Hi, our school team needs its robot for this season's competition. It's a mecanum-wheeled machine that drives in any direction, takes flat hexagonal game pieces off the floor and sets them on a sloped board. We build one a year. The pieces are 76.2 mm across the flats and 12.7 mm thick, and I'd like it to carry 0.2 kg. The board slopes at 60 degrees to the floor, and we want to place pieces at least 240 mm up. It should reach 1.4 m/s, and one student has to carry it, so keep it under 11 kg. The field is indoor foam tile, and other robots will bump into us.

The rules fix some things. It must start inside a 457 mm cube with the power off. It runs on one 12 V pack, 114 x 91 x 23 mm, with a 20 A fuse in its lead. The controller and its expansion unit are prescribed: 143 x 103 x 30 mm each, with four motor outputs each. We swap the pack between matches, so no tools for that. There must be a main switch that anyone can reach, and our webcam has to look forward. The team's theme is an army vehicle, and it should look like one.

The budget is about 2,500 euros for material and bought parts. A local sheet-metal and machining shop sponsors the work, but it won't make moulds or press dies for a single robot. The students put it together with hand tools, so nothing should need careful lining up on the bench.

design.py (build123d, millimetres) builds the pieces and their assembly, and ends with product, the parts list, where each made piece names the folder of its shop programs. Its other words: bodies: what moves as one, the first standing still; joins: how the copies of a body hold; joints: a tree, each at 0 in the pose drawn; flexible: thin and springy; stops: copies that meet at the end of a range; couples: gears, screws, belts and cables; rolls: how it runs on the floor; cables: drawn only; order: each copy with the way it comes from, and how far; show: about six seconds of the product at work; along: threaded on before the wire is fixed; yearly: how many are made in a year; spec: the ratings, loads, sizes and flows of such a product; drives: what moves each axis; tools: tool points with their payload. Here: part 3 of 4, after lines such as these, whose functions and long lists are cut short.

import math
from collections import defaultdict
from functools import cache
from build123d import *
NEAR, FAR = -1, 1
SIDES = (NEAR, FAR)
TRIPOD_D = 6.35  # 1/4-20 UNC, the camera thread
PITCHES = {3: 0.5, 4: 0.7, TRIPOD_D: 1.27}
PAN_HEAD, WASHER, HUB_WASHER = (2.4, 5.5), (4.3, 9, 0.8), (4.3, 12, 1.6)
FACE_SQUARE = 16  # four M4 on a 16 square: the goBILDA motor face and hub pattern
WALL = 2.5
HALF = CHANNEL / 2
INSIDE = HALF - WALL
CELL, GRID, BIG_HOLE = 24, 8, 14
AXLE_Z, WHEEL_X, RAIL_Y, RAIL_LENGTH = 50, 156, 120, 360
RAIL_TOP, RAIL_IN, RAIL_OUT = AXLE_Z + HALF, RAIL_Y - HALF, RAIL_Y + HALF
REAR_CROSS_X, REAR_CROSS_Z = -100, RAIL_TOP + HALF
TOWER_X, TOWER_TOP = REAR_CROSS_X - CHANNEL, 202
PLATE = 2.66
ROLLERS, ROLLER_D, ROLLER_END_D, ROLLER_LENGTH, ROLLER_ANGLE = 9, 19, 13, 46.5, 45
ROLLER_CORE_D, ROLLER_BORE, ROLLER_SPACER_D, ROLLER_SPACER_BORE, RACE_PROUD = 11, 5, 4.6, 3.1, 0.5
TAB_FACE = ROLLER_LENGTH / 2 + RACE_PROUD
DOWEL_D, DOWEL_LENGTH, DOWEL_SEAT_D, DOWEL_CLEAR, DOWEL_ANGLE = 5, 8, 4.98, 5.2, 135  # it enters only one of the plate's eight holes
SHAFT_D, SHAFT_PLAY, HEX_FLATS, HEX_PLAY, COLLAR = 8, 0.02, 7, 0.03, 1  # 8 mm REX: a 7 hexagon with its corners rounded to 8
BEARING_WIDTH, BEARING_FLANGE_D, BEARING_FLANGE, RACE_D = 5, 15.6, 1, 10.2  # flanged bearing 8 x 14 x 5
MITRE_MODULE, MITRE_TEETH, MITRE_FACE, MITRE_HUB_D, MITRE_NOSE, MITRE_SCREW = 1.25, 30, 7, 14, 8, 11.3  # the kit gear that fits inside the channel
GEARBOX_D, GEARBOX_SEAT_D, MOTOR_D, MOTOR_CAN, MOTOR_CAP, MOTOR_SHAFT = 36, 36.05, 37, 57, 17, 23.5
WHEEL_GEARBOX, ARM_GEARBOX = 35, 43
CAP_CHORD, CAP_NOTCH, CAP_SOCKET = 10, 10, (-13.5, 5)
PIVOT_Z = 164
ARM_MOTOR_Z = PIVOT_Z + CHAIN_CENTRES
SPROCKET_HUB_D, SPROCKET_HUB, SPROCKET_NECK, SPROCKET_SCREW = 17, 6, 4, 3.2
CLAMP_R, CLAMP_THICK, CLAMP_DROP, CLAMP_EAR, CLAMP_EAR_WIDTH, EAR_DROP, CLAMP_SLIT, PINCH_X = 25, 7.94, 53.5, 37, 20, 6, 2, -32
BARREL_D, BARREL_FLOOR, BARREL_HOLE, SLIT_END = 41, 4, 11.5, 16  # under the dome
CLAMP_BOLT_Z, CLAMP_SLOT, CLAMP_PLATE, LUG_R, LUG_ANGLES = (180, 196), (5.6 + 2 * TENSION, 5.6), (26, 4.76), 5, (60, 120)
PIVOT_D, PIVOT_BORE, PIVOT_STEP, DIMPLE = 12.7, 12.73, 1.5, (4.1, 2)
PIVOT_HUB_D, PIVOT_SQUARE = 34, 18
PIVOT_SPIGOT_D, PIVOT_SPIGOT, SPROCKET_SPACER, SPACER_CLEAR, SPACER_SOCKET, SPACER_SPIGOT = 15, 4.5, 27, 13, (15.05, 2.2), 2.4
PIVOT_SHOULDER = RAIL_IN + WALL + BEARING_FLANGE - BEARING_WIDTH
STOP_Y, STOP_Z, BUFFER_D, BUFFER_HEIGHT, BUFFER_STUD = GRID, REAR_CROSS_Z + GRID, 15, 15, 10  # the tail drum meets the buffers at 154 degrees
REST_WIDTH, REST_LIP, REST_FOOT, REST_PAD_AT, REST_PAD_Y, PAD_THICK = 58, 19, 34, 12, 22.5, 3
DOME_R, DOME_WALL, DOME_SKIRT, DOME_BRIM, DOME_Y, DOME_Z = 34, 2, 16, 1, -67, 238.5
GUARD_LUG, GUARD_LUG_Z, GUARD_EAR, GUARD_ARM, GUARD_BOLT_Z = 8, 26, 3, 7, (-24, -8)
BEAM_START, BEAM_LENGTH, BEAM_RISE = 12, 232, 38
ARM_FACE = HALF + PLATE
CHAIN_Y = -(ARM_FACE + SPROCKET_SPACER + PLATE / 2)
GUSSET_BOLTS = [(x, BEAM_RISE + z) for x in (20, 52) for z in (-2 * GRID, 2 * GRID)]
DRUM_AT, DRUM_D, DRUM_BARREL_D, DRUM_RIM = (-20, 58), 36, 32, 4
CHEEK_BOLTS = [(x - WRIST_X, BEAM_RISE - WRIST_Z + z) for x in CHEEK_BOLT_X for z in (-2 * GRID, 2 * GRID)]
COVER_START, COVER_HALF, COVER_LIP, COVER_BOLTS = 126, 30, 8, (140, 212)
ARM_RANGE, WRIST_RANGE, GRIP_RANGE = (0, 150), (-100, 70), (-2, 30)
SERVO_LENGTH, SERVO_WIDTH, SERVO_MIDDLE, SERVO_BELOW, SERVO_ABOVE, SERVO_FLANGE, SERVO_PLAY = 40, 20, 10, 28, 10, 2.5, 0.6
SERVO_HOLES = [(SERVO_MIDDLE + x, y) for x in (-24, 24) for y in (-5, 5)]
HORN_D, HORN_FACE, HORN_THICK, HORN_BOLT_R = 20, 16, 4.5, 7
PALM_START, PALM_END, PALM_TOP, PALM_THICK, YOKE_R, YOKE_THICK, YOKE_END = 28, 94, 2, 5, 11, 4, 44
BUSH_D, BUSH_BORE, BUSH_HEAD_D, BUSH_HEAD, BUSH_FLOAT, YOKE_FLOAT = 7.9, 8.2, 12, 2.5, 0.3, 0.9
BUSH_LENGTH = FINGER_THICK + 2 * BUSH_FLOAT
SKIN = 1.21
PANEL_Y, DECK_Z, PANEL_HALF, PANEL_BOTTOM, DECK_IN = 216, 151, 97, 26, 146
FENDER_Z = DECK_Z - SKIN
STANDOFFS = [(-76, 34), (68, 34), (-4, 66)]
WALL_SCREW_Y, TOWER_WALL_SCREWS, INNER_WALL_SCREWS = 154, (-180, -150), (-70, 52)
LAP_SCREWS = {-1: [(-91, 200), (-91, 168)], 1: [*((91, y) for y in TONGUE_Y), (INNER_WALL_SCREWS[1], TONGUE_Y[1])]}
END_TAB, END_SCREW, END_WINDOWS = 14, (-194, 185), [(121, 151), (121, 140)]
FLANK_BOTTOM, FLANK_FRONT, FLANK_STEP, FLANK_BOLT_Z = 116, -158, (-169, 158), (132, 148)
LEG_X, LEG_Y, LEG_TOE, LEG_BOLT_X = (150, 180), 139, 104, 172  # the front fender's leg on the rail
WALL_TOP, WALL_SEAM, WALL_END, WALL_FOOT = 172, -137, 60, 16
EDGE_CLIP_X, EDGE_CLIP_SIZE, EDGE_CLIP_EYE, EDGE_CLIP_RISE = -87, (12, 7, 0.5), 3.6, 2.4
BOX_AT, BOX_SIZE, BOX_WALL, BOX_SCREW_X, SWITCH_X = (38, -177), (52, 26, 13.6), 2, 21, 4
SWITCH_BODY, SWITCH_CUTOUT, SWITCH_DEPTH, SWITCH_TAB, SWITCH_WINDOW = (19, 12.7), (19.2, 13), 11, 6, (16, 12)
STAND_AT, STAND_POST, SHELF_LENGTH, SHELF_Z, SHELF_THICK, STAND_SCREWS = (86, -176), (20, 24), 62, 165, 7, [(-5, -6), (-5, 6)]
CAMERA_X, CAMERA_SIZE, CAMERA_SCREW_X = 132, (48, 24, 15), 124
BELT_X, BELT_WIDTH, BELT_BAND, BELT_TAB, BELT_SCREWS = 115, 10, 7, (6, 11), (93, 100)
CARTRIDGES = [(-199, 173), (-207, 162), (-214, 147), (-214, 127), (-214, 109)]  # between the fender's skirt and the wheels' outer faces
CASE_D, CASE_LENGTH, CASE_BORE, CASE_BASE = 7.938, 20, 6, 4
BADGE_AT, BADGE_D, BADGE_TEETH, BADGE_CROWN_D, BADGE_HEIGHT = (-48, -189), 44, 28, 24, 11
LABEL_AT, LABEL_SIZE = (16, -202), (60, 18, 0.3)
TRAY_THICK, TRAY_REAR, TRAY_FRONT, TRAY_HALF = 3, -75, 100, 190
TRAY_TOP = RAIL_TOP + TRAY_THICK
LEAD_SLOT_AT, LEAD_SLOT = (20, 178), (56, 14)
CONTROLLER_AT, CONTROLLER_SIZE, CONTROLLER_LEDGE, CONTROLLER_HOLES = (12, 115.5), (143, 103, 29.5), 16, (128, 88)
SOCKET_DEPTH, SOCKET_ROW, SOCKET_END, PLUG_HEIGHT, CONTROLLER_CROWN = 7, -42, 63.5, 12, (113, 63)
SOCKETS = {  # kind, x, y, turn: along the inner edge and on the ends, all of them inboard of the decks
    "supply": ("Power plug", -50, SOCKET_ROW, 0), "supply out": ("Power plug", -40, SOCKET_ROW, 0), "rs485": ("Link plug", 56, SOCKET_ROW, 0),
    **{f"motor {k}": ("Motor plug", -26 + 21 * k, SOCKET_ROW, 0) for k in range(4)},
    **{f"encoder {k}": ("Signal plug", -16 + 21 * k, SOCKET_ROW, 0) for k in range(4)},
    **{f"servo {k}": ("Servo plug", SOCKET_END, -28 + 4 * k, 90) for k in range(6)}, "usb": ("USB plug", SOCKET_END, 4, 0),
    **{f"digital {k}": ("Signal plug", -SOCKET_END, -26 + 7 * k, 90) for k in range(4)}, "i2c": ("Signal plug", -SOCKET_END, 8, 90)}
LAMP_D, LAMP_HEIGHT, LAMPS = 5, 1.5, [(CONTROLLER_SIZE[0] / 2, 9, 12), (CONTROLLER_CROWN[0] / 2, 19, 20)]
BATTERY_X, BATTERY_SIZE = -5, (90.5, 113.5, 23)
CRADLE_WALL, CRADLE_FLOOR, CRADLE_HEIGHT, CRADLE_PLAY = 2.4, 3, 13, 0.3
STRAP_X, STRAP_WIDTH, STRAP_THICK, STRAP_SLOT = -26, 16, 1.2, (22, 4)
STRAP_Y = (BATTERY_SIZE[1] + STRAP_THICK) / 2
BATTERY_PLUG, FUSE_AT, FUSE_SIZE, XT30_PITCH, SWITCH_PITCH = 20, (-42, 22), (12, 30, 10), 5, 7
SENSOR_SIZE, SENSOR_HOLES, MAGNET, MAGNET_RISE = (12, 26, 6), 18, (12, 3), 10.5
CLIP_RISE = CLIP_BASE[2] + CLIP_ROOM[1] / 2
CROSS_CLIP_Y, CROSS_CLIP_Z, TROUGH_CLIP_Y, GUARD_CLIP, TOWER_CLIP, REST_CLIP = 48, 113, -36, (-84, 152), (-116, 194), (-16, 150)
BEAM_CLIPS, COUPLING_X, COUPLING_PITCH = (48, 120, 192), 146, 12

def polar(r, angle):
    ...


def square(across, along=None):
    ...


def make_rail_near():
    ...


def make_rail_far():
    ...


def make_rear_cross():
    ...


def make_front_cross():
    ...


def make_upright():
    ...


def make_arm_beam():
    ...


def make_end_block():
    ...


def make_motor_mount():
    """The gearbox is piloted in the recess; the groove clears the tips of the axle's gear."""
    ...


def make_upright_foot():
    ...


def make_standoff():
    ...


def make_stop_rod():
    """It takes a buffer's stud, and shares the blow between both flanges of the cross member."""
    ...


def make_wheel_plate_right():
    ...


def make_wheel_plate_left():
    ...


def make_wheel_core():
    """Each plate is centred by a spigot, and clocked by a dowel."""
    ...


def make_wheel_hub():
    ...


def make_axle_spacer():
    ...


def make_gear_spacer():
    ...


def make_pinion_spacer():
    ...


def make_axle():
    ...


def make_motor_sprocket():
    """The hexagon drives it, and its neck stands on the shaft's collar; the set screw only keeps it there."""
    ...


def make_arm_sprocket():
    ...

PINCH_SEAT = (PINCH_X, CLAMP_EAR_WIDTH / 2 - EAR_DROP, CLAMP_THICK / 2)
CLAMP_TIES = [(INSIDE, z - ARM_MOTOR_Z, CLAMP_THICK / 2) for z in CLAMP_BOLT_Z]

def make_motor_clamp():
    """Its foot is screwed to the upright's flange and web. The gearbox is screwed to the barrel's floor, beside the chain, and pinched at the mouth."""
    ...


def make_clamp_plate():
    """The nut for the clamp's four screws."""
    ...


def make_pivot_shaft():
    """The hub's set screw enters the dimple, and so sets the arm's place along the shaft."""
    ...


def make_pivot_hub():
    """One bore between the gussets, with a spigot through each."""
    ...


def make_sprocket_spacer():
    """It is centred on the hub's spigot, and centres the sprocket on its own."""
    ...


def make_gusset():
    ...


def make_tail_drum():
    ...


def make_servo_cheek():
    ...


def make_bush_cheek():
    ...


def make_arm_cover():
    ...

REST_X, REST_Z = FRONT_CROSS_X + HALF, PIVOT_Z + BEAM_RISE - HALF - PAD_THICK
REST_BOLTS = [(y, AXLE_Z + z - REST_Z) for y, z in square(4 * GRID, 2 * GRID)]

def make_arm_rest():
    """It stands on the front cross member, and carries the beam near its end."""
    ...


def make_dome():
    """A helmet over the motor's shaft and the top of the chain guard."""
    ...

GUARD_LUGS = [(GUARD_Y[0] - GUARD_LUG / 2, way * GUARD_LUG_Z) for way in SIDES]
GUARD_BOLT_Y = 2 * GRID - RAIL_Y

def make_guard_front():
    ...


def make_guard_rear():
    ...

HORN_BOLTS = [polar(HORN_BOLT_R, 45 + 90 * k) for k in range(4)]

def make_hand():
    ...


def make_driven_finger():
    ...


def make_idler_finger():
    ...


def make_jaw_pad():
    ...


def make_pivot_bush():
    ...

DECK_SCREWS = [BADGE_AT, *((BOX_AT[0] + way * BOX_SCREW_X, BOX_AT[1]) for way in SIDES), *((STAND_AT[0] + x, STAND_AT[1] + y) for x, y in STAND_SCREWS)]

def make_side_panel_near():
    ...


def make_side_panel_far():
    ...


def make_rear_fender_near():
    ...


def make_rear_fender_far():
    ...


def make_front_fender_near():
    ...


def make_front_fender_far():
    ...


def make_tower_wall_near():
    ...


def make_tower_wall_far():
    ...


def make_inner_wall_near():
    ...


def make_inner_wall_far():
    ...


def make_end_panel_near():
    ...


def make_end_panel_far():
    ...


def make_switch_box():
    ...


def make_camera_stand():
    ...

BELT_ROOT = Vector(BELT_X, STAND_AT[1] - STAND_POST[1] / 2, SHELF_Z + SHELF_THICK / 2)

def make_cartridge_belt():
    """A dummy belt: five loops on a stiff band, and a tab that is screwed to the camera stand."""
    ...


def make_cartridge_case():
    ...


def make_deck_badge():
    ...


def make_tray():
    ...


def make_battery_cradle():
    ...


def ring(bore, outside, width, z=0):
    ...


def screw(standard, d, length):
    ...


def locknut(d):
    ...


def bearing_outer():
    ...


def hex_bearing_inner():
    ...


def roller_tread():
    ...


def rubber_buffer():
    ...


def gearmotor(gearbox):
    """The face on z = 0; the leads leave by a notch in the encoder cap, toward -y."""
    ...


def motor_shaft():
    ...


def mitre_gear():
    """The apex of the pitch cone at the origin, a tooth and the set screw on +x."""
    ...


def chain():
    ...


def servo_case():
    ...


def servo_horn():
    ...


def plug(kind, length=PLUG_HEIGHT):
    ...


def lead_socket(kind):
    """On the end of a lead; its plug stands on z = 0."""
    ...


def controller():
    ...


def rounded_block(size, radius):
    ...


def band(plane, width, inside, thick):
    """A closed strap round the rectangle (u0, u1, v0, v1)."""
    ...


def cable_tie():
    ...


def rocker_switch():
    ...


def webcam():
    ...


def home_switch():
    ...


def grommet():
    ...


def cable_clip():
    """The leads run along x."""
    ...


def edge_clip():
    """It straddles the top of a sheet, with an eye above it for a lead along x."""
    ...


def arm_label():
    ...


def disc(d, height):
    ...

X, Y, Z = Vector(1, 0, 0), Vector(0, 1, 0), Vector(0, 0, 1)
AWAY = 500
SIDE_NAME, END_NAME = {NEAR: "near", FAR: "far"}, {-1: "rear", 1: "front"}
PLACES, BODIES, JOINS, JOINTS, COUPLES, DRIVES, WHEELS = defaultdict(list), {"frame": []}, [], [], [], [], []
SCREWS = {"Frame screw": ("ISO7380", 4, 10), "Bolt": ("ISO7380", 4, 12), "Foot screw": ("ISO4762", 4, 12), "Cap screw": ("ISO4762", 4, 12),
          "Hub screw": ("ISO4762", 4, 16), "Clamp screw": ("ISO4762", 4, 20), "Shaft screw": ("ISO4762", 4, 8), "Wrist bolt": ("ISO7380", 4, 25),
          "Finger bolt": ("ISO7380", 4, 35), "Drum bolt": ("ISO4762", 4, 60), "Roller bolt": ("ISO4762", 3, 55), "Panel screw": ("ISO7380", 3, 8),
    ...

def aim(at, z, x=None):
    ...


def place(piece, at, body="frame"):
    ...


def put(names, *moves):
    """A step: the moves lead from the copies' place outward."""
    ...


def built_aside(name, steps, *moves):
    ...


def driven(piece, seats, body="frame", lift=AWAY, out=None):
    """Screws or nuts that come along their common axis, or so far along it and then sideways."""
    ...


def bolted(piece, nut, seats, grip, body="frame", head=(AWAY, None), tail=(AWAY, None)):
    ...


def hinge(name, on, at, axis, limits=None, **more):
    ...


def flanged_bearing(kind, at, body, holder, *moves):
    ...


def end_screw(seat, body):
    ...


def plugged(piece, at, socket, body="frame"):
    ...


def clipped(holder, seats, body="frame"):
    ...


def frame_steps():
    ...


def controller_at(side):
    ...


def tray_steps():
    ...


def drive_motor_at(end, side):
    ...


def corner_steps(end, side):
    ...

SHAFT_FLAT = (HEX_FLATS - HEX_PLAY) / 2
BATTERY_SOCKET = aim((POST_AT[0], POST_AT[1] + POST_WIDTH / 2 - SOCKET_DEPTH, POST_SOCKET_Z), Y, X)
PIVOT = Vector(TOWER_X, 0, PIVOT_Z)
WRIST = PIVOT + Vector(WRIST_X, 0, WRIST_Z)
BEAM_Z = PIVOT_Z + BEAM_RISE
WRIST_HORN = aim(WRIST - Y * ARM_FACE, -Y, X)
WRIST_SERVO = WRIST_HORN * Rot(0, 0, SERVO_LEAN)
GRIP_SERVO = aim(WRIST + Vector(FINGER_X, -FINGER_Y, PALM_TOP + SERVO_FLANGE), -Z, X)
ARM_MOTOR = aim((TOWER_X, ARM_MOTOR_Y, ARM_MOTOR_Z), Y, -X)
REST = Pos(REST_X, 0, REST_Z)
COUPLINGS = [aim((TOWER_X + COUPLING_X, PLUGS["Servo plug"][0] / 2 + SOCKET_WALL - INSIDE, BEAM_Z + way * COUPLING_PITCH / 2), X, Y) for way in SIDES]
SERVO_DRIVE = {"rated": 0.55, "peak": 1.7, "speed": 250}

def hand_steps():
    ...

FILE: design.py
def arm_steps():
    beam = place("Arm beam", aim((TOWER_X, 0, BEAM_Z), -Z, X), "arm")
    magnet = place("Home magnet", aim((REST_X + REST_PAD_AT, INSIDE, REST_Z + MAGNET_RISE), -Y), "arm")
    sockets = [place("Servo socket", at, "arm") for at in COUPLINGS]
    JOINS.extend([name, beam, "glue"] for name in (magnet, *sockets))
    steps = put(beam) + put(magnet, -Y * 5, -Z * AWAY)
    steps += put(sockets + clipped(beam, [aim((TOWER_X + x, -INSIDE, BEAM_Z), Y, X) for x in BEAM_CLIPS], "arm"), Y * 5, -Z * AWAY)
    steps += put([plugged("Servo plug", at, socket, "arm") for at, socket in zip(COUPLINGS, sockets)], X * 10, Y * 10, -Z * AWAY)
    hub = aim(PIVOT, -Y, -X)
    for side in (FAR, NEAR):
        out = Y * side
        for piece, origin, bolts, way in (("Gusset", PIVOT, GUSSET_BOLTS, -X), ("Servo cheek" if side == NEAR else "Bush cheek", WRIST, CHEEK_BOLTS, X)):
            steps += put(place(piece, aim(origin + Y * (side * (HALF + PLATE / 2) + PLATE / 2), -Y, X), "arm"), out * AWAY)
            for row in (bolts[1::2], bolts[::2]):  # the upper row first, while a spanner reaches it from the open side
                steps += bolted("Bolt", "Locknut", [aim(origin + (x, side * ARM_FACE, z), out) for x, z in row], PLATE + WALL, "arm", tail=(12, way))
        if side == FAR:
            steps += put(place("Pivot hub", hub, "arm"), -Y * AWAY)
            steps += driven("Frame screw", [aim(PIVOT + (x, ARM_FACE, z), Y) for x, z in square(PIVOT_SQUARE)], "arm")
    steps += driven("Sprocket spacer", [hub * Pos(0, 0, ARM_FACE)], "arm") + driven("Arm sprocket", [aim(PIVOT - Y * (ARM_FACE + SPROCKET_SPACER), -Y, -Z)], "arm")
    steps += driven("Sprocket screw", [hub * Pos(x, y, ARM_FACE + SPROCKET_SPACER + PLATE) for x, y in square(PIVOT_SQUARE)], "arm")
    drum = PIVOT + Vector(DRUM_AT[0], 0, DRUM_AT[1])
    steps += put(place("Tail drum", aim(drum, Y), "arm"), -X * AWAY) + bolted("Drum bolt", "Locknut", [aim(drum - Y * ARM_FACE, -Y)], 2 * ARM_FACE, "arm")
    steps += put(place("Arm cover", Pos(TOWER_X + COVER_START, 0, BEAM_Z + HALF), "arm"), Z * AWAY)
    steps += bolted("Frame screw", "Locknut", [Pos(TOWER_X + x, way * GRID, BEAM_Z + HALF + SKIN) for x, way in zip(COVER_BOLTS, SIDES)], SKIN + WALL, "arm")
    servo = [place("Wrist servo", WRIST_SERVO, "arm"), place("Wrist servo horn", WRIST_HORN, "wrist")]
    steps += put(servo, -Y * AWAY)
    steps += bolted("Short servo screw", "Small locknut", [WRIST_SERVO * Pos(x, y, SERVO_FLANGE) for x, y in SERVO_HOLES], SERVO_FLANGE + PLATE, "arm", tail=(32, X))
    hinge("wrist", "arm", WRIST, -Y, WRIST_RANGE)
    DRIVES.append({"joint": "wrist", "by": servo, **SERVO_DRIVE})
    steps += built_aside("hand", hand_steps(), X * AWAY)
    steps += driven("Horn screw", [WRIST_HORN * Pos(p.X, p.Y, HORN_FACE + YOKE_THICK) for p in HORN_BOLTS], "wrist")
    bush = aim(WRIST + Y * ARM_FACE, Y)
    steps += driven("Pivot bush", [bush], "arm")
    return steps + bolted("Wrist bolt", "Locknut", [bush * Pos(0, 0, BUSH_LENGTH + BUSH_HEAD)], BUSH_LENGTH + BUSH_HEAD + PLATE, "arm", tail=(10, -Z))


def stops_steps():
    spots = [Vector(REAR_CROSS_X, way * STOP_Y, STOP_Z) for way in SIDES]
    steps = put([place("Stop rod", aim(p - X * INSIDE, X)) for p in spots], Z * AWAY)
    steps += driven("Frame screw", [aim(p + X * HALF, X) for p in spots]) + driven("Stop buffer", [aim(p - X * HALF, -X) for p in spots])
    rest, lip = place("Arm rest", REST), REST * Pos(REST_PAD_AT, 0, 0)
    pads = [place("Rest pad", lip * Pos(0, way * REST_PAD_Y)) for way in SIDES]
    JOINS.extend([pad, rest, "glue"] for pad in pads)
    lower = put(rest) + put(pads, Z * AWAY) + driven("Home switch", [lip])
    lower += bolted("Switch screw", "Small locknut", [lip * Pos(0, way * SENSOR_HOLES / 2, SENSOR_SIZE[2]) for way in SIDES], SENSOR_SIZE[2] + PLATE)
    lower += put(clipped(rest, [aim((REST_X + PLATE, *REST_CLIP), X, Y)]), X * AWAY)
    steps += built_aside("lower stop", lower, X * AWAY)
    return steps + bolted("Bolt", "Locknut", [REST * aim((PLATE, y, z), X) for y, z in REST_BOLTS], PLATE + WALL, tail=(10, -Z))


def guard_steps():
    front, face = place("Guard front", Pos(PIVOT)), HALF + GUARD_ARM
    steps = put(front, X * 48, Z * AWAY)
    steps += bolted("Guard bolt", "Locknut", [aim(PIVOT + (face, GUARD_BOLT_Y, z), X) for z in GUARD_BOLT_Z], GUARD_ARM + WALL, tail=(64, Z))
    steps += put(clipped(front, [aim((TOWER_X + face, *GUARD_CLIP), X, Z)]), X * AWAY) + put(place("Guard rear", Pos(PIVOT)), -X * AWAY)
    return steps + driven("Tapping screw", [aim(PIVOT + (-GUARD_EAR, y, z), -X) for y, z in GUARD_LUGS])


def end_panel_steps(side):
    steps = put(place(f"End panel {SIDE_NAME[side]}", Location()), -X * AWAY)
    for z in FLANK_BOLT_Z:
        steps += bolted("Frame screw", "Locknut", [aim((TOWER_X - 2 * GRID, side * (RAIL_IN - SKIN), z), -Y * side)], SKIN + WALL, head=(RAIL_IN, -X), tail=(10, Z))
    return steps


def tower_steps():
    """The motor goes on before the arm, while a straight driver reaches its screws from between the uprights."""
    hinge("arm", "frame", PIVOT, -Y, ARM_RANGE)
    seats = {side: aim(PIVOT + Y * side * (PIVOT_SHOULDER + BEARING_WIDTH), Y * side) for side in SIDES}
    bearing = lambda side: flanged_bearing("Bearing", seats[side], "arm", f"Upright-{SIDES.index(side) + 1}", Y * side * 12, Z * AWAY)
    steps = bearing(NEAR) + end_panel_steps(NEAR) + end_panel_steps(FAR)
    clamp_at = aim((TOWER_X, -RAIL_IN - WALL, ARM_MOTOR_Z), -Y, X)
    clamp = place("Motor clamp", clamp_at)
    steps += put(clamp, Z * AWAY) + driven("Frame screw", [clamp_at * aim(Vector(at) + X * WALL, X) for at in CLAMP_TIES])
    plate = Vector(TOWER_X, -RAIL_IN, sum(CLAMP_BOLT_Z) / 2)
    steps += put(place("Clamp plate", aim(plate - Y * (WALL + CLAMP_THICK), -Y, X)), -Y * 10, Z * AWAY)
    steps += driven("Hub screw", [aim(plate + (x, 0, z), Y) for x, z in square(2 * GRID)], lift=RAIL_IN, out=Z)
    steps += put(clipped("Upright-1", [aim((TOWER_X + HALF, *TOWER_CLIP), X, Z)]), X * AWAY)
    motor = [place("Arm motor", ARM_MOTOR), place("Arm motor shaft", aim(ARM_MOTOR.position, Y, Z), "arm motor")]
    steps += put(motor, -Y * AWAY) + driven("Motor screw", [ARM_MOTOR * Pos(x, y, BARREL_FLOOR) for x, y in square(FACE_SQUARE)])
    steps += driven("Clamp screw", [clamp_at * aim(PINCH_SEAT, Y)])
    JOINS.append([motor[0], clamp, "clamp"])
    sprocket_at = aim((TOWER_X, CHAIN_Y - PLATE / 2, ARM_MOTOR_Z), Y, Z)
    sprocket = place("Motor sprocket", sprocket_at, "arm motor")
    steps += put(sprocket, Y * AWAY) + driven("Sprocket set screw", [sprocket_at * aim((SHAFT_FLAT + SCREWS["Sprocket set screw"][2], 0, -SPROCKET_SCREW), X)], "arm motor")
    steps += built_aside("arm", arm_steps(), X * 60, Z * AWAY) + put(place("Pivot shaft", aim(PIVOT, Y, -X), "arm"), Y * AWAY) + bearing(FAR)
    steps += end_screw(seats[NEAR], "arm") + end_screw(seats[FAR], "arm")
    steps += driven("Hub set screw", [aim(PIVOT - X * (PIVOT_D / 2 - DIMPLE[1] + SCREWS["Hub set screw"][2]), -X)], "arm")
    belt = place("Chain", aim(PIVOT + Y * CHAIN_Y, -Y, X))
    hinge("arm motor", "frame", ARM_MOTOR.position, -Y)
    COUPLES.append({"follows": "arm motor", "drive": "arm", "between": [sprocket, "Arm sprocket-1"], "belt": belt})
    DRIVES.append({"joint": "arm", "by": motor, "rated": 5, "peak": 19, "speed": 227})
    steps += [{"put": [belt], "in_place": "opened"}] + guard_steps() + put(place("Dome", Pos(TOWER_X, DOME_Y, DOME_Z)), Z * AWAY)
    return steps + driven("Dome screw", [clamp_at * Pos(polar(CLAMP_R, a) + Z * CLAMP_THICK) for a in LUG_ANGLES])


def deck_steps():
    """What stands on the near side panel."""
    box, switch = place("Switch box", Pos(*BOX_AT, DECK_Z)), place("Main switch", Pos(BOX_AT[0] + SWITCH_X, BOX_AT[1], DECK_Z + BOX_SIZE[2]))
    stand, tie = place("Camera stand", Pos(*STAND_AT, DECK_Z)), place("Cable tie", Pos(*STAND_AT, (DECK_Z + SHELF_Z) / 2 + 1))
    belt, cases = place("Cartridge belt", Pos(BELT_ROOT)), [place("Cartridge case", aim((BELT_X + CASE_LENGTH / 2, y, z), -X)) for y, z in CARTRIDGES]
    JOINS.extend([[switch, box, "snap"], [tie, stand, "tie"], *([case, belt, "glue"] for case in cases)])
    camera = put(stand) + put(place("Webcam", Pos(CAMERA_X, STAND_AT[1], SHELF_Z + SHELF_THICK)), Z * AWAY)
    camera += driven("Camera screw", [aim((CAMERA_SCREW_X, STAND_AT[1], SHELF_Z), -Z)]) + built_aside("belt", put(belt) + put(cases, X * AWAY), -Y * AWAY)
    camera += driven("Belt screw", [aim((x, BELT_ROOT.Y - BELT_TAB[0], BELT_ROOT.Z), -Y) for x in BELT_SCREWS]) + [{"put": [tie], "in_place": "tied"}]
    steps = put(box, Z * AWAY) + put(switch, Z * AWAY) + put(place("Deck badge", Pos(*BADGE_AT, DECK_Z)), Z * AWAY) + built_aside("camera", camera, Z * AWAY)
    clip = place("Edge clip", Pos(EDGE_CLIP_X, -RAIL_OUT - SKIN / 2, WALL_TOP))
    notice = place("Arm label", Pos(*LABEL_AT, DECK_Z))
    JOINS.extend([[clip, "Inner wall near-1", "clamp"], [notice, "Side panel near-1", "glue"]])
    return steps + driven("Tapping screw", [aim((x, y, FENDER_Z), -Z) for x, y in DECK_SCREWS]) + put(clip, Z * AWAY) + put(notice, Z * AWAY)


def panel_steps(side):
    out, word = Y * side, SIDE_NAME[side]
    panel = lambda name, *moves: put(place(f"{name} {word}", Location()), *moves)
    pinned = lambda z, spots: bolted("Panel screw", "Small locknut", [Pos(x, side * y, z) for x, y in spots], 2 * SKIN)
    tongued = lambda z, spots: bolted("Long panel screw", "Small locknut", [Pos(x, side * y, z) for x, y in spots], z - FENDER_Z + PLATE)
    cover = panel("Side panel") + panel("Rear fender", -X * AWAY) + pinned(DECK_Z, LAP_SCREWS[-1]) + panel("Front fender", X * AWAY) + tongued(DECK_Z, LAP_SCREWS[1])
    cover += panel("Tower wall", Z * AWAY) + pinned(DECK_Z, [(x, WALL_SCREW_Y) for x in TOWER_WALL_SCREWS])
    cover += panel("Inner wall", Z * AWAY) + pinned(DECK_Z + SKIN, [(INNER_WALL_SCREWS[0], WALL_SCREW_Y)]) + tongued(DECK_Z + SKIN, [(INNER_WALL_SCREWS[1], WALL_SCREW_Y)])
    steps = built_aside(f"{word} panels", cover + (deck_steps() if side == NEAR else []), out * 3, Z * 30, out * AWAY)
    steps += bolted("Bolt", "Locknut", [Pos(LEG_BOLT_X, side * RAIL_Y + way * GRID, RAIL_TOP + PLATE) for way in SIDES], PLATE + WALL, tail=(9, X))
    steps += driven("Frame screw", [aim((x, side * PANEL_Y, z), out) for x, z in STANDOFFS])
    for way in (1, -1):
        steps += bolted("Long panel screw", "Small locknut", [aim((TOWER_X + way * 2 * GRID, side * (RAIL_OUT + SKIN), PIVOT_Z), out)], SKIN + WALL, tail=(12, Z - X))
    return steps + bolted("Panel screw", "Small locknut", [Pos(END_SCREW[0], side * END_SCREW[1], FENDER_Z)], 2 * SKIN, tail=(30, out))


WHEEL_PORTS, ARM_PORT = {(1, NEAR): 0, (-1, NEAR): 1, (-1, FAR): 1, (1, FAR): 2}, 3
USED_SOCKETS = {side: ["supply", "rs485", *(f"{kind} {WHEEL_PORTS[end, side]}" for kind in ("motor", "encoder") for end in SIDES)] for side in SIDES}
USED_SOCKETS[NEAR] += ["supply out", f"motor {ARM_PORT}", f"encoder {ARM_PORT}", "usb", "servo 0", "servo 2", "digital 0"]
BATTERY_TOP = TRAY_TOP + CRADLE_FLOOR + BATTERY_SIZE[2]


def socket_at(side, name):
    _, x, y, turn = SOCKETS[name]
    return controller_at(side) * Pos(x, y, CONTROLLER_LEDGE - SOCKET_DEPTH) * Rot(0, 0, turn)


def plug_steps():
    return put([plugged(SOCKETS[name][0], socket_at(side, name), hub) for side, hub in ((NEAR, "Control hub-1"), (FAR, "Expansion hub-1")) for name in USED_SOCKETS[side]], Z * AWAY)


def battery_steps():
    """Last of all, as between matches: the pack goes in from the side, under the arm and over the far hub."""
    battery, strap = place("Battery", Pos(BATTERY_X, 0, TRAY_TOP + CRADLE_FLOOR)), place("Battery strap", Pos(STRAP_X, 0, RAIL_TOP))
    JOINS.append([strap, battery, "tie"])
    fuse = place("Fuse holder", Pos(*FUSE_AT, BATTERY_TOP))
    JOINS.append([fuse, battery, "glue"])  # by double-sided tape, with its cap upward
    steps = put([battery, fuse], Z * 55, Y * 85, Z * 45, Y * AWAY) + [{"put": [strap], "in_place": "tied"}]
    return steps + put(plugged("Battery plug", BATTERY_SOCKET, "Battery socket-1"), Y * 10, X * 20, Z * 20, Y * 80, Z * AWAY)


ORDER = (frame_steps() + tray_steps() + stops_steps() + [step for end in SIDES for side in SIDES for step in corner_steps(end, side)]
         + tower_steps() + panel_steps(NEAR) + panel_steps(FAR) + plug_steps() + battery_steps())

STRAP_INSIDE = (STRAP_THICK / 2 - STRAP_Y, STRAP_Y - STRAP_THICK / 2, 0, TRAY_THICK + CRADLE_FLOOR + BATTERY_SIZE[2])


# ---------------------------------------------------------------- wiring; below the decks
BEND_R, MAIN_WIRE, MOTOR_WIRE, RIBBON_WIRE, SIGNAL_LEAD, USB_LEAD = 18, 2.6, 1.6, 1.3, 2.2, 3.2

RED, BLACK, BROWN = "#a3231c rubber", "black rubber", "#7a5544 rubber"
LOOM_X, LOOM_Z, HIGH_LOOM_Z, SOCKET_LANE, MOTOR_LENGTH = -66, 118, 132, 64, MOTOR_CAN + MOTOR_CAP - CAP_NOTCH + 4


def laid(*stops, body="frame"):
    """A run that goes straight from stop to stop, with each corner rounded."""
    stops = [Vector(p) for p in stops]
    legs = [b - a for a, b in zip(stops, stops[1:])]
    ways = [leg.normalized() for leg in legs]
    room = [0.98 * leg.length / (2 if 0 < k < len(legs) - 1 else 1) for k, leg in enumerate(legs)]
    points = [(stops[0], ways[0])]
    for k, corner in enumerate(stops[1:-1]):
        back = min(BEND_R * math.tan(math.radians(ways[k].get_angle(ways[k + 1]) / 2)), *room[k:k + 2])
        points += [(corner - ways[k] * back, ways[k]), (corner + ways[k + 1] * back, ways[k + 1])]
    return [[body, list(p), list(way)] for p, way in (*points, (stops[-1], ways[-1]))]


def cable(d, finish, *runs):
    return [{"d": d, "finish": finish, "through": [point for run in runs for point in run]}]


def pair(d, first, last, *stops, finishes=(RED, BLACK)):
    """Two wires side by side; first and last lead from the middle of each end to its plus pole."""
    apart = Vector(1, 1, 1) * 0.4 * d
    shifts = [first, first + Z * apart.Z * abs((Vector(stops[1]) - stops[0]).normalized().Z), *[apart] * (len(stops) - 4), last + Z * apart.Z, last]
    return [cable(d, finish, laid(*[Vector(p) + shift * way for p, shift in zip(stops, shifts)]))[0] for way, finish in zip((1, -1), finishes)]


def ribbon(across, *runs):
    """Three cores side by side."""
    return [cable(RIBBON_WIRE, finish, *[[[body, list(Vector(p) + across * RIBBON_WIRE * k), way] for body, p, way in run] for run in runs])[0]
            for k, finish in enumerate((BROWN, "#8a3a2c rubber", "#a8744c rubber"), -1)]


def down_to(side, name, height):
    """The last two stops of a lead that comes down into a plug."""
    top = socket_at(side, name).position + Z * PLUG_HEIGHT
    return Vector(top.X, top.Y, height), top


def motor_socket(face, gearbox, way):
    return (face * Pos(way * CAP_SOCKET[1], CAP_SOCKET[0], -gearbox - MOTOR_LENGTH)).position


def battery_leads():
    """The pack's own: the red one passes its fuse."""
    pack, fuse = Vector(BATTERY_X - BATTERY_SIZE[0] / 2, 6, BATTERY_TOP - 7), Vector(*FUSE_AT, BATTERY_TOP + FUSE_SIZE[2] / 2)
    end, half, pole = BATTERY_SOCKET.position + Y * BATTERY_PLUG, Y * FUSE_SIZE[1] / 2, Z * XT30_PITCH / 2
    return (cable(MAIN_WIRE, RED, laid(pack, pack - X * 11, (pack.X - 11, 56, fuse.Z), (fuse.X, 56, fuse.Z), fuse + half))
            + cable(MAIN_WIRE, RED, laid(fuse - half, fuse - half - Y * 6, end + pole + Y * 6, end + pole))
            + cable(MAIN_WIRE, BLACK, laid(pack - Y * 3, pack + (-11, -3, 0), (end.X - 4, pack.Y - 3, end.Z - pole.Z), end - pole + Y * 8, end - pole)))


def supply_leads():
    """From the battery's socket to the control hub, the red one by way of the main switch; then on to the expansion hub."""
    start, pole, poles = BATTERY_SOCKET.position - Y * (PLUG_HEIGHT - SOCKET_DEPTH), Z * XT30_PITCH / 2, Y * XT30_PITCH / 2
    tabs = [Vector(BOX_AT[0] + SWITCH_X + way * SWITCH_PITCH / 2, BOX_AT[1], DECK_Z + BOX_SIZE[2] - SWITCH_DEPTH - SWITCH_TAB) for way in SIDES]
    red, black, lane = start + pole, start - pole, -SOCKET_LANE
    across = [(REAR_CROSS_X + HALF + CLIP_RISE, side * (CROSS_CLIP_Y + 26), CROSS_CLIP_Z - 1.5) for side in SIDES]
    return (cable(MAIN_WIRE, RED, laid(red, (red.X, lane, red.Z), (-10, lane, red.Z), (tabs[0].X, -130, HIGH_LOOM_Z), (tabs[0].X, tabs[0].Y, HIGH_LOOM_Z), tabs[0]))
            + cable(MAIN_WIRE, RED, laid(tabs[1], (tabs[1].X, tabs[1].Y, HIGH_LOOM_Z), *[p - poles for p in down_to(NEAR, "supply", HIGH_LOOM_Z)]))
            + cable(MAIN_WIRE, BLACK, laid(black, (black.X, lane, black.Z), (30, lane, black.Z), *[p + poles for p in down_to(NEAR, "supply", black.Z)]))
            + pair(MAIN_WIRE, -poles, -poles, *down_to(NEAR, "supply out", HIGH_LOOM_Z + 6)[::-1], (-36, across[0][1], HIGH_LOOM_Z + 6), *across, *down_to(FAR, "supply", LOOM_Z - 4)))


def wheel_leads(end, side):
    """Out of the rail by a large hole, and up through the tray's slot."""
    port = WHEEL_PORTS[end, side]
    face, slot_y, stops = drive_motor_at(end, side), side * LEAD_SLOT_AT[1], []
    for way, x, z, riser, top in ((end * side, CELL / 2 - 1.2, AXLE_Z - 1.2, 6, LOOM_Z - 7), (-end * side, CELL / 2 + 1.5, AXLE_Z + 2.6, 0, LOOM_Z - 2)):
        start, slot_x = motor_socket(face, WHEEL_GEARBOX, way), LEAD_SLOT_AT[0] + end * 10 + riser - 2
        stops.append([start, (end * x, start.Y, start.Z), (end * x, start.Y + side * 12, z), (end * x, side * (RAIL_OUT + 10), z), (slot_x, slot_y, z), (slot_x, slot_y, top)])
    return (pair(MOTOR_WIRE, Y * 1.2, Y * 1.2, *stops[0], *down_to(side, f"motor {port}", LOOM_Z - 7))
            + cable(SIGNAL_LEAD, BLACK, laid(*stops[1], *down_to(side, f"encoder {port}", LOOM_Z - 2))))


def arm_motor_leads():
    """They hang from the cap, go into the upright by a large hole, and leave by its web."""
    power, signal = (motor_socket(ARM_MOTOR, ARM_GEARBOX, way) for way in (1, -1))
    hole_z, web_z, signal_x = PIVOT_Z + CELL, PIVOT_Z - CELL, TOWER_X - 2
    return (pair(MOTOR_WIRE, X * 1.2, Y * 1.2, power, power - Y * 10, (TOWER_X, power.Y - 6, hole_z + 12), (TOWER_X + 2, -158, hole_z - 1), (TOWER_X + 2, -RAIL_Y - 2, hole_z - 1),
                 (TOWER_X + 2, -RAIL_Y - 2, web_z), (LOOM_X - 10, -RAIL_Y - 2, web_z), *down_to(NEAR, f"motor {ARM_PORT}", HIGH_LOOM_Z - 4), finishes=(BROWN, "#4a2a24 rubber"))
            + cable(SIGNAL_LEAD, "#9a7f66 rubber", laid(signal, signal - Y * 11, (-167, -186, 200), (-168, -164, 184), (signal_x, -156, hole_z), (signal_x, -RAIL_Y + 2, hole_z),
                                                        (signal_x, -RAIL_Y + 2, web_z), (LOOM_X, -RAIL_Y + 2, web_z), *down_to(NEAR, f"encoder {ARM_PORT}", HIGH_LOOM_Z - 4))))


def servo_extension(k):
    """Its spare length is a bight in the tower's clip. Only the run from the cross member's clip to the beam's first is free:
    it stays in front of the pivot hub and above it, and is drawn over the hub as the arm rises, away from the stop."""
    y, near = 4.6 * k - 2.3, TOWER_X + HALF + CLIP_RISE
    up, down, (tower_y, tower_z), (guard_y, guard_z) = near + 2, near - 2, TOWER_CLIP, GUARD_CLIP
    guard_x, trough_x, lane = near + GUARD_ARM, REAR_CROSS_X - INSIDE + CLIP_RISE, 4.6 * k - 11
    bight = [(up, tower_z + 18), (-94, tower_z + 18), (-76, 212), (-76, 228), (-98, tower_z + 22), (down, tower_z + 22), (down, tower_z - 14)]
    tower = laid(*down_to(NEAR, f"servo {2 * k}", 160)[::-1], (up, tower_y + y, 168), *[(x, tower_y + y, z) for x, z in bight],
                 (guard_x, guard_y + y, guard_z + 14), (guard_x, guard_y + y, CROSS_CLIP_Z + y), (trough_x, TROUGH_CLIP_Y - 16, CROSS_CLIP_Z + y),
                 (trough_x, lane, CROSS_CLIP_Z + y), (trough_x, lane, CROSS_CLIP_Z + 18), PIVOT + (68, lane, -24), PIVOT + (68, lane, 0), PIVOT + (50, lane, 3))
    clips = [PIVOT + (x, CLIP_RISE - INSIDE, BEAM_RISE + y) for x in (BEAM_CLIPS[0] - 8, BEAM_CLIPS[1] + 8)]
    end = COUPLINGS[k].position - X * (PLUG_HEIGHT - SOCKET_DEPTH)
    return ribbon(Vector(0, 0.8, 0.6), tower, laid(PIVOT + (28, lane, 12), PIVOT + (28, lane, BEAM_RISE + y), *clips, end - X * 5, end, body="arm"))


def servo_lead(k):
    """The servo's own, from its plug inside the beam."""
    start, lane, across = COUPLINGS[k].position + X * PLUG_HEIGHT, 10, Vector(0, 0.8, 0.6)
    run = [start, start + X * 8, *(PIVOT + (BEAM_CLIPS[2] + way * 10, CLIP_RISE - INSIDE, BEAM_RISE + 4.6 * k - 2.3) for way in SIDES)]
    if k == 0:
        return ribbon(across, laid(*run, *[(WRIST_SERVO * Pos(SERVO_MIDDLE + SERVO_LENGTH / 2 + x, 0, 6 - SERVO_BELOW)).position for x in (20, 0)], body="arm"))
    case = (GRIP_SERVO * Pos(SERVO_MIDDLE - SERVO_LENGTH / 2, 0, 4 - SERVO_BELOW)).position
    return ribbon(across, laid(*run, (WRIST.X - 34, lane, BEAM_Z), WRIST + (-34, lane, 4), WRIST + (-14, lane, 4), body="arm"),
                  laid(WRIST + (8, lane, 4), WRIST + (20, lane, 4), (WRIST.X + 20, lane, case.Z), (case.X - 16, case.Y, case.Z), case, body="wrist"))


def signal_leads():
    camera = Vector(CAMERA_X - CAMERA_SIZE[0] / 2, STAND_AT[1], SHELF_Z + SHELF_THICK + CAMERA_SIZE[2] / 2)
    eye = [(EDGE_CLIP_X + way * 16, -RAIL_OUT - SKIN / 2, WALL_TOP + EDGE_CLIP_RISE) for way in (1, -1)]
    sensor, clip = REST.position + (REST_PAD_AT + SENSOR_SIZE[0] / 2, 0, SENSOR_SIZE[2] / 2), Vector(REST_X + PLATE + CLIP_RISE, *REST_CLIP)
    across = [(REAR_CROSS_X + HALF + CLIP_RISE - 2, side * (CROSS_CLIP_Y + 20), CROSS_CLIP_Z + 3.5) for side in SIDES]
    return (cable(USB_LEAD, BLACK, laid(camera, camera - X * 11, (88, -172, 198), (56, -167, 197), (0, -162, 187), (-34, -160, 188),
                                        *eye, (-103, -128, 158), *down_to(NEAR, "usb", 150)))
            + ribbon(Vector(0.6, 0.8, 0), laid(sensor, sensor + X * 9, sensor + (9, 0, -18), clip + Y * 16, clip - Y * 24, *down_to(NEAR, "digital 0", clip.Z - 6)))
            + cable(SIGNAL_LEAD, BLACK, laid(*down_to(NEAR, "rs485", LOOM_Z)[::-1], *across, (-40, SOCKET_LANE + 2, LOOM_Z + 5), *down_to(FAR, "rs485", LOOM_Z + 5))))


CABLES = (battery_leads() + supply_leads() + [lead for end in SIDES for side in SIDES for lead in wheel_leads(end, side)] + arm_motor_leads()
          + [lead for k in range(2) for lead in servo_extension(k) + servo_lead(k)] + signal_leads())


def placed(piece, shape):
    return [at * shape for at in PLACES[piece]]


if __name__ == "__main__":
    assembly = Compound(children=[
        *placed("Rail near", make_rail_near()),  # Rail near
        *placed("Rail far", make_rail_far()),  # Rail far
        *placed("Rear cross member", make_rear_cross()),  # Rear cross member
        *placed("Front cross member", make_front_cross()),  # Front cross member
        *placed("Upright", make_upright()),  # Upright
        *placed("Arm beam", make_arm_beam()),  # Arm beam
        *placed("End block", make_end_block()),  # End block
        *placed("Motor mount", make_motor_mount()),  # Motor mount
        *placed("Upright foot", make_upright_foot()),  # Upright foot
        *placed("Standoff", make_standoff()),  # Standoff
        *placed("Stop rod", make_stop_rod()),  # Stop rod
        *placed("Wheel plate right", make_wheel_plate_right()),  # Wheel plate right
        *placed("Wheel plate left", make_wheel_plate_left()),  # Wheel plate left
        *placed("Wheel core", make_wheel_core()),  # Wheel core
        *placed("Wheel hub", make_wheel_hub()),  # Wheel hub
        *placed("Axle spacer", make_axle_spacer()),  # Axle spacer
        *placed("Gear spacer", make_gear_spacer()),  # Gear spacer
        *placed("Pinion spacer", make_pinion_spacer()),  # Pinion spacer
        *placed("Axle", make_axle()),  # Axle
        *placed("Motor sprocket", make_motor_sprocket()),  # Motor sprocket
        *placed("Arm sprocket", make_arm_sprocket()),  # Arm sprocket
        *placed("Motor clamp", make_motor_clamp()),  # Motor clamp
        *placed("Clamp plate", make_clamp_plate()),  # Clamp plate
        *placed("Pivot shaft", make_pivot_shaft()),  # Pivot shaft
        *placed("Pivot hub", make_pivot_hub()),  # Pivot hub
        *placed("Sprocket spacer", make_sprocket_spacer()),  # Sprocket spacer
        *placed("Gusset", make_gusset()),  # Gusset
        *placed("Tail drum", make_tail_drum()),  # Tail drum
        *placed("Servo cheek", make_servo_cheek()),  # Servo cheek
        *placed("Bush cheek", make_bush_cheek()),  # Bush cheek
        *placed("Arm cover", make_arm_cover()),  # Arm cover
        *placed("Arm rest", make_arm_rest()),  # Arm rest
        *placed("Dome", make_dome()),  # Dome
        *placed("Guard front", make_guard_front()),  # Guard front
        *placed("Guard rear", make_guard_rear()),  # Guard rear
        *placed("Hand", make_hand()),  # Hand
        *placed("Driven finger", make_driven_finger()),  # Driven finger
        *placed("Idler finger", make_idler_finger()),  # Idler finger
        *placed("Jaw pad", make_jaw_pad()),  # Jaw pad
        *placed("Pivot bush", make_pivot_bush()),  # Pivot bush
        *placed("Side panel near", make_side_panel_near()),  # Side panel near
        *placed("Side panel far", make_side_panel_far()),  # Side panel far
        *placed("Rear fender near", make_rear_fender_near()),  # Rear fender near
        *placed("Rear fender far", make_rear_fender_far()),  # Rear fender far
        *placed("Front fender near", make_front_fender_near()),  # Front fender near
        *placed("Front fender far", make_front_fender_far()),  # Front fender far
        *placed("Tower wall near", make_tower_wall_near()),  # Tower wall near
        *placed("Tower wall far", make_tower_wall_far()),  # Tower wall far
        *placed("Inner wall near", make_inner_wall_near()),  # Inner wall near
        *placed("Inner wall far", make_inner_wall_far()),  # Inner wall far
        *placed("End panel near", make_end_panel_near()),  # End panel near
        *placed("End panel far", make_end_panel_far()),  # End panel far
        *placed("Switch box", make_switch_box()),  # Switch box
        *placed("Camera stand", make_camera_stand()),  # Camera stand
        *placed("Cartridge belt", make_cartridge_belt()),  # Cartridge belt
        *placed("Cartridge case", make_cartridge_case()),  # Cartridge case
        *placed("Deck badge", make_deck_badge()),  # Deck badge
        *placed("Tray", make_tray()),  # Tray
        *placed("Battery cradle", make_battery_cradle()),  # Battery cradle
        *placed("Locknut", locknut(4)),  # Locknut
        *placed("Small locknut", locknut(3)),  # Small locknut
        *placed("Washer", ring(*WASHER)),  # Washer
        *placed("Hub washer", ring(*HUB_WASHER)),  # Hub washer
        *placed("Bearing outer ring", bearing_outer()),  # Bearing outer ring
        *placed("Bearing inner ring", ring(SHAFT_D, RACE_D, BEARING_WIDTH, -BEARING_WIDTH)),  # Bearing inner ring
        *placed("Axle bearing outer ring", bearing_outer()),  # Axle bearing outer ring
        *placed("Axle bearing inner ring", hex_bearing_inner()),  # Axle bearing inner ring
        *placed("Dowel", disc(DOWEL_D, DOWEL_LENGTH)),  # Dowel
        *placed("Roller", roller_tread()),  # Roller
        *placed("Roller core", ring(ROLLER_BORE, ROLLER_CORE_D, ROLLER_LENGTH, -ROLLER_LENGTH / 2)),  # Roller core
        *placed("Roller spacer", ring(ROLLER_SPACER_BORE, ROLLER_SPACER_D, 2 * TAB_FACE, -TAB_FACE)),  # Roller spacer
        *placed("Drive motor", gearmotor(WHEEL_GEARBOX)),  # Drive motor
        *placed("Drive motor shaft", motor_shaft()),  # Drive motor shaft
        *placed("Arm motor", gearmotor(ARM_GEARBOX)),  # Arm motor
        *placed("Arm motor shaft", motor_shaft()),  # Arm motor shaft
        *placed("Mitre gear", mitre_gear()),  # Mitre gear
        *placed("Chain", chain()),  # Chain
        *placed("Wrist servo", servo_case()),  # Wrist servo
        *placed("Wrist servo horn", servo_horn()),  # Wrist servo horn
        *placed("Grip servo", servo_case()),  # Grip servo
        *placed("Grip servo horn", servo_horn()),  # Grip servo horn
        *placed("Control hub", controller()),  # Control hub
        *placed("Expansion hub", controller()),  # Expansion hub
        *placed("Status lamp", disc(LAMP_D, LAMP_HEIGHT)),  # Status lamp
        *placed("Battery", rounded_block(BATTERY_SIZE, 4)),  # Battery
        *placed("Fuse holder", rounded_block(FUSE_SIZE, 2)),  # Fuse holder
        *placed("Battery plug", plug("Power plug", BATTERY_PLUG)),  # Battery plug
        *placed("Battery socket", lead_socket("Power plug")),  # Battery socket
        *placed("Battery strap", band(Plane.YZ, STRAP_WIDTH, STRAP_INSIDE, STRAP_THICK)),  # Battery strap
        *placed("Main switch", rocker_switch()),  # Main switch
        *placed("Webcam", webcam()),  # Webcam
        *placed("Cable tie", cable_tie()),  # Cable tie
        *placed("Home switch", home_switch()),  # Home switch
        *placed("Home magnet", disc(*MAGNET)),  # Home magnet
        *placed("Rest pad", disc(10, PAD_THICK)),  # Rest pad
        *placed("Stop buffer", rubber_buffer()),  # Stop buffer
        *placed("Grommet", grommet()),  # Grommet
        *placed("Cable clip", cable_clip()),  # Cable clip
        *placed("Edge clip", edge_clip()),  # Edge clip
        *placed("Arm label", arm_label()),  # Arm label
        *placed("Camera screw", screw("ISO7380", TRIPOD_D, 2 * TRIPOD_D)),  # Camera screw
        *placed("Power plug", plug("Power plug")),  # Power plug
        *placed("Motor plug", plug("Motor plug")),  # Motor plug
        *placed("Signal plug", plug("Signal plug")),  # Signal plug
        *placed("Link plug", plug("Link plug")),  # Link plug
        *placed("Servo plug", plug("Servo plug")),  # Servo plug
        *placed("Servo socket", lead_socket("Servo plug")),  # Servo socket
        *placed("USB plug", plug("USB plug")),  # USB plug
        *placed("Frame screw", screw(*SCREWS["Frame screw"])),  # Frame screw
        *placed("Bolt", screw(*SCREWS["Bolt"])),  # Bolt
        *placed("Foot screw", screw(*SCREWS["Foot screw"])),  # Foot screw
        *placed("Cap screw", screw(*SCREWS["Cap screw"])),  # Cap screw
        *placed("Plate screw", screw(*SCREWS["Plate screw"])),  # Plate screw
        *placed("Hub screw", screw(*SCREWS["Hub screw"])),  # Hub screw
        *placed("Clamp screw", screw(*SCREWS["Clamp screw"])),  # Clamp screw
        *placed("Shaft screw", screw(*SCREWS["Shaft screw"])),  # Shaft screw
        *placed("Wrist bolt", screw(*SCREWS["Wrist bolt"])),  # Wrist bolt
        *placed("Finger bolt", screw(*SCREWS["Finger bolt"])),  # Finger bolt
        *placed("Drum bolt", screw(*SCREWS["Drum bolt"])),  # Drum bolt
        *placed("Roller bolt", screw(*SCREWS["Roller bolt"])),  # Roller bolt
        *placed("Panel screw", screw(*SCREWS["Panel screw"])),  # Panel screw
        *placed("Controller screw", screw(*SCREWS["Controller screw"])),  # Controller screw
        *placed("Motor screw", screw(*SCREWS["Motor screw"])),  # Motor screw
        *placed("Sprocket screw", screw(*SCREWS["Sprocket screw"])),  # Sprocket screw
        *placed("Switch screw", screw(*SCREWS["Switch screw"])),  # Switch screw
        *placed("Cradle screw", screw(*SCREWS["Cradle screw"])),  # Cradle screw
        *placed("Servo screw", screw(*SCREWS["Servo screw"])),  # Servo screw
        *placed("Short servo screw", screw(*SCREWS["Short servo screw"])),  # Short servo screw
        *placed("Horn screw", screw(*SCREWS["Horn screw"])),  # Horn screw
        *placed("Finger screw", screw(*SCREWS["Finger screw"])),  # Finger screw
        *placed("Long panel screw", screw(*SCREWS["Long panel screw"])),  # Long panel screw
        *placed("Guard bolt", screw(*SCREWS["Guard bolt"])),  # Guard bolt
        *placed("Gear set screw", screw(*SCREWS["Gear set screw"])),  # Gear set screw
        *placed("Sprocket set screw", screw(*SCREWS["Sprocket set screw"])),  # Sprocket set screw
        *placed("Hub set screw", screw(*SCREWS["Hub set screw"])),  # Hub set screw
        *placed("Tapping screw", screw(*SCREWS["Tapping screw"])),  # Tapping screw
        *placed("Belt screw", screw(*SCREWS["Belt screw"])),  # Belt screw
        *placed("Dome screw", screw(*SCREWS["Dome screw"])),  # Dome screw
    ])

CHANNEL_ALLOY, BAR_ALLOY, SHEET_ALLOY = "aluminium 6063-T6", "aluminium 6061-T6", "aluminium 5052-H32"
SAND_PAINT, TAN_PAINT, KHAKI_PAINT, BROWN_PAINT, DARK_PAINT = "#c2a678 paint", "#9a7a54 paint", "#8b7f62 paint", "#75604a paint", "#45423a paint"
PIVOT_BEARING, AXLE_BEARING = "flanged ball bearing 8 x 14 x 5, shielded", "flanged ball bearing 14 x 5, 8 mm REX bore, shielded"
ROLLER = "mecanum wheel roller 19 x 46.5: 60 A polyurethane tread moulded on a nylon core, two ball bearings on a steel sleeve"
CONTROL_HUB = "robot controller 12 V with four 10 A motor drivers, six servo ports, radio and IMU (REV Control Hub)"
BATTERY = "NiMH battery pack 12 V 3000 mAh, lead with 20 A blade fuse"
XT30 = "15 A steady, 30 A peak"
DRIVE_MOTOR = "gear motor 12 V 9.2 A, 19.2:1 planetary, 312 rpm, with encoder"
LIFT_MOTOR = "gear motor 12 V 9.2 A, 50.9:1 planetary, 117 rpm, with encoder"
SERVO = "standard servo 5 V 2.1 A, 1.7 N m, metal gears, with round horn"


def thread(d, start, end, male=False):
    return {"male": male, "d": d, "pitch": PITCHES[d], "from": list(start), "to": list(end)}


def unit(name, material, finish, grams, threads=None):
    return {"bought": name, "material": material, "finish": finish, "grams": grams, **({"threads": threads} if threads else {})}


def made(folder, material, finish):
    return {"folder": folder, "material": material, "finish": finish}


SPRAYED = ("Plate screw", "Roller bolt")  # with the wheels
MOTOR_THREADS = [thread(4, (x, y, 0), (x, y, -8)) for x, y in square(FACE_SQUARE)]
HORN_THREADS = [thread(3, (p.X, p.Y, HORN_FACE), (p.X, p.Y, HORN_FACE - HORN_THICK)) for p in HORN_BOLTS]

product = {
    "name": "Mecanum competition robot",
    "yearly": 1,
    "pieces": {
        "Rail near": made("rail_near", CHANNEL_ALLOY, DARK_PAINT),
        "Rail far": made("rail_far", CHANNEL_ALLOY, DARK_PAINT),
        "Rear cross member": made("rear_cross", CHANNEL_ALLOY, DARK_PAINT),
        "Front cross member": made("front_cross", CHANNEL_ALLOY, DARK_PAINT),
        "Upright": made("upright", CHANNEL_ALLOY, KHAKI_PAINT),
        "Arm beam": made("arm_beam", CHANNEL_ALLOY, DARK_PAINT),
        "End block": made("end_block", BAR_ALLOY, "aluminium"),
        "Motor mount": made("motor_mount", BAR_ALLOY, "aluminium"),
        "Upright foot": made("upright_foot", SHEET_ALLOY, DARK_PAINT),
        "Standoff": made("standoff", BAR_ALLOY, "aluminium"),
        "Stop rod": made("stop_rod", BAR_ALLOY, "aluminium"),
        "Wheel plate right": made("wheel_plate_right", "steel DC01", BROWN_PAINT),
        "Wheel plate left": made("wheel_plate_left", "steel DC01", BROWN_PAINT),
        "Wheel core": made("wheel_core", BAR_ALLOY, "#1c1b19 paint"),
        "Wheel hub": made("wheel_hub", BAR_ALLOY, "aluminium"),
        "Axle spacer": made("axle_spacer", BAR_ALLOY, "aluminium"),
        "Gear spacer": made("gear_spacer", BAR_ALLOY, "aluminium"),
        "Pinion spacer": made("pinion_spacer", BAR_ALLOY, "aluminium"),
        "Axle": made("axle", "stainless steel 303", "stainless steel"),
        "Motor sprocket": made("motor_sprocket", "steel C45", "blackened steel"),
        "Arm sprocket": made("arm_sprocket", BAR_ALLOY, DARK_PAINT),
        "Motor clamp": made("motor_clamp", BAR_ALLOY, DARK_PAINT),
        "Clamp plate": made("clamp_plate", "mild steel S235", DARK_PAINT),
        "Pivot shaft": made("pivot_shaft", "stainless steel 303", "stainless steel"),
        "Pivot hub": made("pivot_hub", BAR_ALLOY, "aluminium"),
        "Sprocket spacer": made("sprocket_spacer", BAR_ALLOY, "aluminium"),
        "Gusset": made("gusset", SHEET_ALLOY, BROWN_PAINT),
        "Tail drum": made("tail_drum", "acetal (POM)", "#7a6a50 plastic"),
        "Servo cheek": made("servo_cheek", SHEET_ALLOY, BROWN_PAINT),
        "Bush cheek": made("bush_cheek", SHEET_ALLOY, BROWN_PAINT),
        "Arm cover": made("arm_cover", SHEET_ALLOY, TAN_PAINT),
        "Arm rest": made("arm_rest", SHEET_ALLOY, "aluminium"),
        "Dome": made("dome", "PA12", "#66705c paint"),
        "Guard front": made("guard_front", "PA12", "black plastic"),
        "Guard rear": made("guard_rear", "PA12", "black plastic"),
        "Hand": made("hand", "PA12", "black plastic"),
        "Driven finger": made("driven_finger", "PA12", "black plastic"),
        "Idler finger": made("idler_finger", "PA12", "black plastic"),
        "Jaw pad": made("jaw_pad", "rubber NR", "black rubber"),
        "Pivot bush": made("pivot_bush", "brass C360", "brass"),
        "Side panel near": made("side_panel_near", SHEET_ALLOY, TAN_PAINT),
        "Side panel far": made("side_panel_far", SHEET_ALLOY, TAN_PAINT),
        "Rear fender near": made("rear_fender_near", SHEET_ALLOY, SAND_PAINT),
        "Rear fender far": made("rear_fender_far", SHEET_ALLOY, SAND_PAINT),
        "Front fender near": made("front_fender_near", SHEET_ALLOY, KHAKI_PAINT),
        "Front fender far": made("front_fender_far", SHEET_ALLOY, KHAKI_PAINT),
        "Tower wall near": made("tower_wall_near", SHEET_ALLOY, DARK_PAINT),
        "Tower wall far": made("tower_wall_far", SHEET_ALLOY, DARK_PAINT),
        "Inner wall near": made("inner_wall_near", SHEET_ALLOY, TAN_PAINT),
        "Inner wall far": made("inner_wall_far", SHEET_ALLOY, TAN_PAINT),
        "End panel near": made("end_panel_near", SHEET_ALLOY, BROWN_PAINT),
        "End panel far": made("end_panel_far", SHEET_ALLOY, "#62634e paint"),
        "Switch box": made("switch_box", "PETG", "black plastic"),
        "Camera stand": made("camera_stand", "PETG", "black plastic"),
        "Cartridge belt": made("cartridge_belt", "PA12", "black plastic"),
        "Cartridge case": made("cartridge_case", "brass C360", "brass"),
        "Deck badge": made("deck_badge", "PA12", "#b9b9b4 paint"),
        "Tray": made("tray", "PC", "#2b2f2b plastic"),
        "Battery cradle": made("battery_cradle", "PETG", "black plastic"),
        "Locknut": {"bought": "ISO10511 M4"},
        "Small locknut": {"bought": "ISO10511 M3"},
        "Washer": {"bought": "ISO7089 M4"},
        "Hub washer": unit("heavy washer DIN 7349, 4.3 x 12 x 1.6", "steel", "zinc steel", 1.2),
        "Bearing outer ring": unit(PIVOT_BEARING, "steel", "steel", 2.2),
        "Bearing inner ring": unit(PIVOT_BEARING, "steel", "steel", 1.1),
        "Axle bearing outer ring": unit(AXLE_BEARING, "steel", "steel", 2.2),
        "Axle bearing inner ring": unit(AXLE_BEARING, "steel", "steel", 1.5),
        "Dowel": {"bought": f"ISO2338 {DOWEL_D}x{DOWEL_LENGTH}", "finish": BROWN_PAINT},
        "Roller": unit(ROLLER, "TPU", "#c9a636 rubber", 7),
        "Roller core": unit(ROLLER, "PA6", "black plastic", 5),  # with the bearings inside it
        "Roller spacer": unit(ROLLER, "steel", "steel", 3.4),
        "Drive motor": unit(DRIVE_MOTOR, "steel", "steel", 424, MOTOR_THREADS),
        "Drive motor shaft": unit(DRIVE_MOTOR, "steel", "steel", 13),
        "Arm motor": unit(LIFT_MOTOR, "steel", KHAKI_PAINT, 474, MOTOR_THREADS),
        "Arm motor shaft": unit(LIFT_MOTOR, "steel", "steel", 13),
        "Mitre gear": unit("hardened steel mitre gear, module 1.25, 30 teeth, 8 mm REX bore", "steel", "blackened steel", 38,
                           [thread(3, (MITRE_HUB_D / 2, 0, MITRE_SCREW), (HEX_FLATS / 2, 0, MITRE_SCREW))]),
        "Chain": unit("roller chain ANSI 25, 46 links with connecting link", "steel", "blackened steel", 40),
        "Wrist servo": unit(SERVO, "ABS", "black plastic", 55),
        "Wrist servo horn": unit(SERVO, "aluminium", "aluminium", 5, HORN_THREADS),
        "Grip servo": unit(SERVO, "ABS", "black plastic", 55),
        "Grip servo horn": unit(SERVO, "aluminium", "aluminium", 5, HORN_THREADS),
        "Control hub": unit(CONTROL_HUB, "ABS", "black plastic", 220),
        "Status lamp": unit(CONTROL_HUB, "PC", "#35e058 plastic", 0.1),
        "Expansion hub": unit("controller expansion 12 V with four 10 A motor drivers, RS485 (REV Expansion Hub)", "ABS", "black plastic", 209),
        "Battery": unit(BATTERY, "steel", "black plastic", 560),
        "Fuse holder": unit(BATTERY, "PA6", "black plastic", 6),
        "Battery plug": unit(f"XT30 plug with hood, {XT30}", "PA6", "yellow plastic", 1),
        "Battery socket": unit(f"XT30 socket, {XT30}", "PA6", "yellow plastic", 1),
        "Battery strap": {**unit("hook-and-loop strap 16 mm, nylon webbing", "PA6", "black fabric", 5), "flexible": True},
        "Main switch": unit("rocker switch 21 x 15, 12 V 20 A", "PA6", "black plastic", 5),
        "Webcam": unit("USB webcam 720p, 5 V 1 W", "ABS", "black plastic", 30, [thread(TRIPOD_D, (CAMERA_SCREW_X - CAMERA_X, 0, 0), (CAMERA_SCREW_X - CAMERA_X, 0, 7))]),
        "Camera screw": unit("button head screw 1/4-20 x 1/2 inch", "steel", "zinc steel", 4, [thread(TRIPOD_D, (0, 0, 0), (0, 0, -2 * TRIPOD_D), male=True)]),
        "Cable tie": unit("cable tie 3.6 x 250", "PA6", "black plastic", 1),
        "Home switch": unit("magnetic limit sensor 3.3 V", "ABS", "black plastic", 3),
        "Home magnet": {"bought": "MAGNET 12x3"},
        "Rest pad": unit("self-adhesive rubber bumper 10 x 3", "rubber", "black rubber", 0.3),
        "Stop buffer": unit("rubber buffer 15 x 15 with M4 x 10 stud", "rubber", "black rubber", 6, [thread(4, (0, 0, 0), (0, 0, -BUFFER_STUD), male=True)]),
        "Grommet": unit("rubber grommet for a 14 hole in a 2.5 wall, 10 bore", "rubber", "#6f6650 rubber", 0.7),
        "Cable clip": unit("self-adhesive cable clip 12 x 9", "PA6", "black plastic", 0.7),
        "Edge clip": unit("spring steel edge clip for a 3.5 cable", "steel", "zinc steel", 1),
        "Arm label": unit("printed self-adhesive label 60 x 18: ARM SINKS WITHOUT POWER. LOWER IT ONTO REST OR REAR BUFFERS BEFORE REACHING IN",
                          "PC", "yellow plastic", 0.4),
        "Power plug": unit(f"XT30 plug, {XT30}", "PA6", "yellow plastic", 1),
        "Motor plug": unit("JST VH plug, 2 pins, 10 A", "PA6", "white plastic", 1),
        "Signal plug": unit("JST PH plug, 4 pins", "PA6", "white plastic", 1),
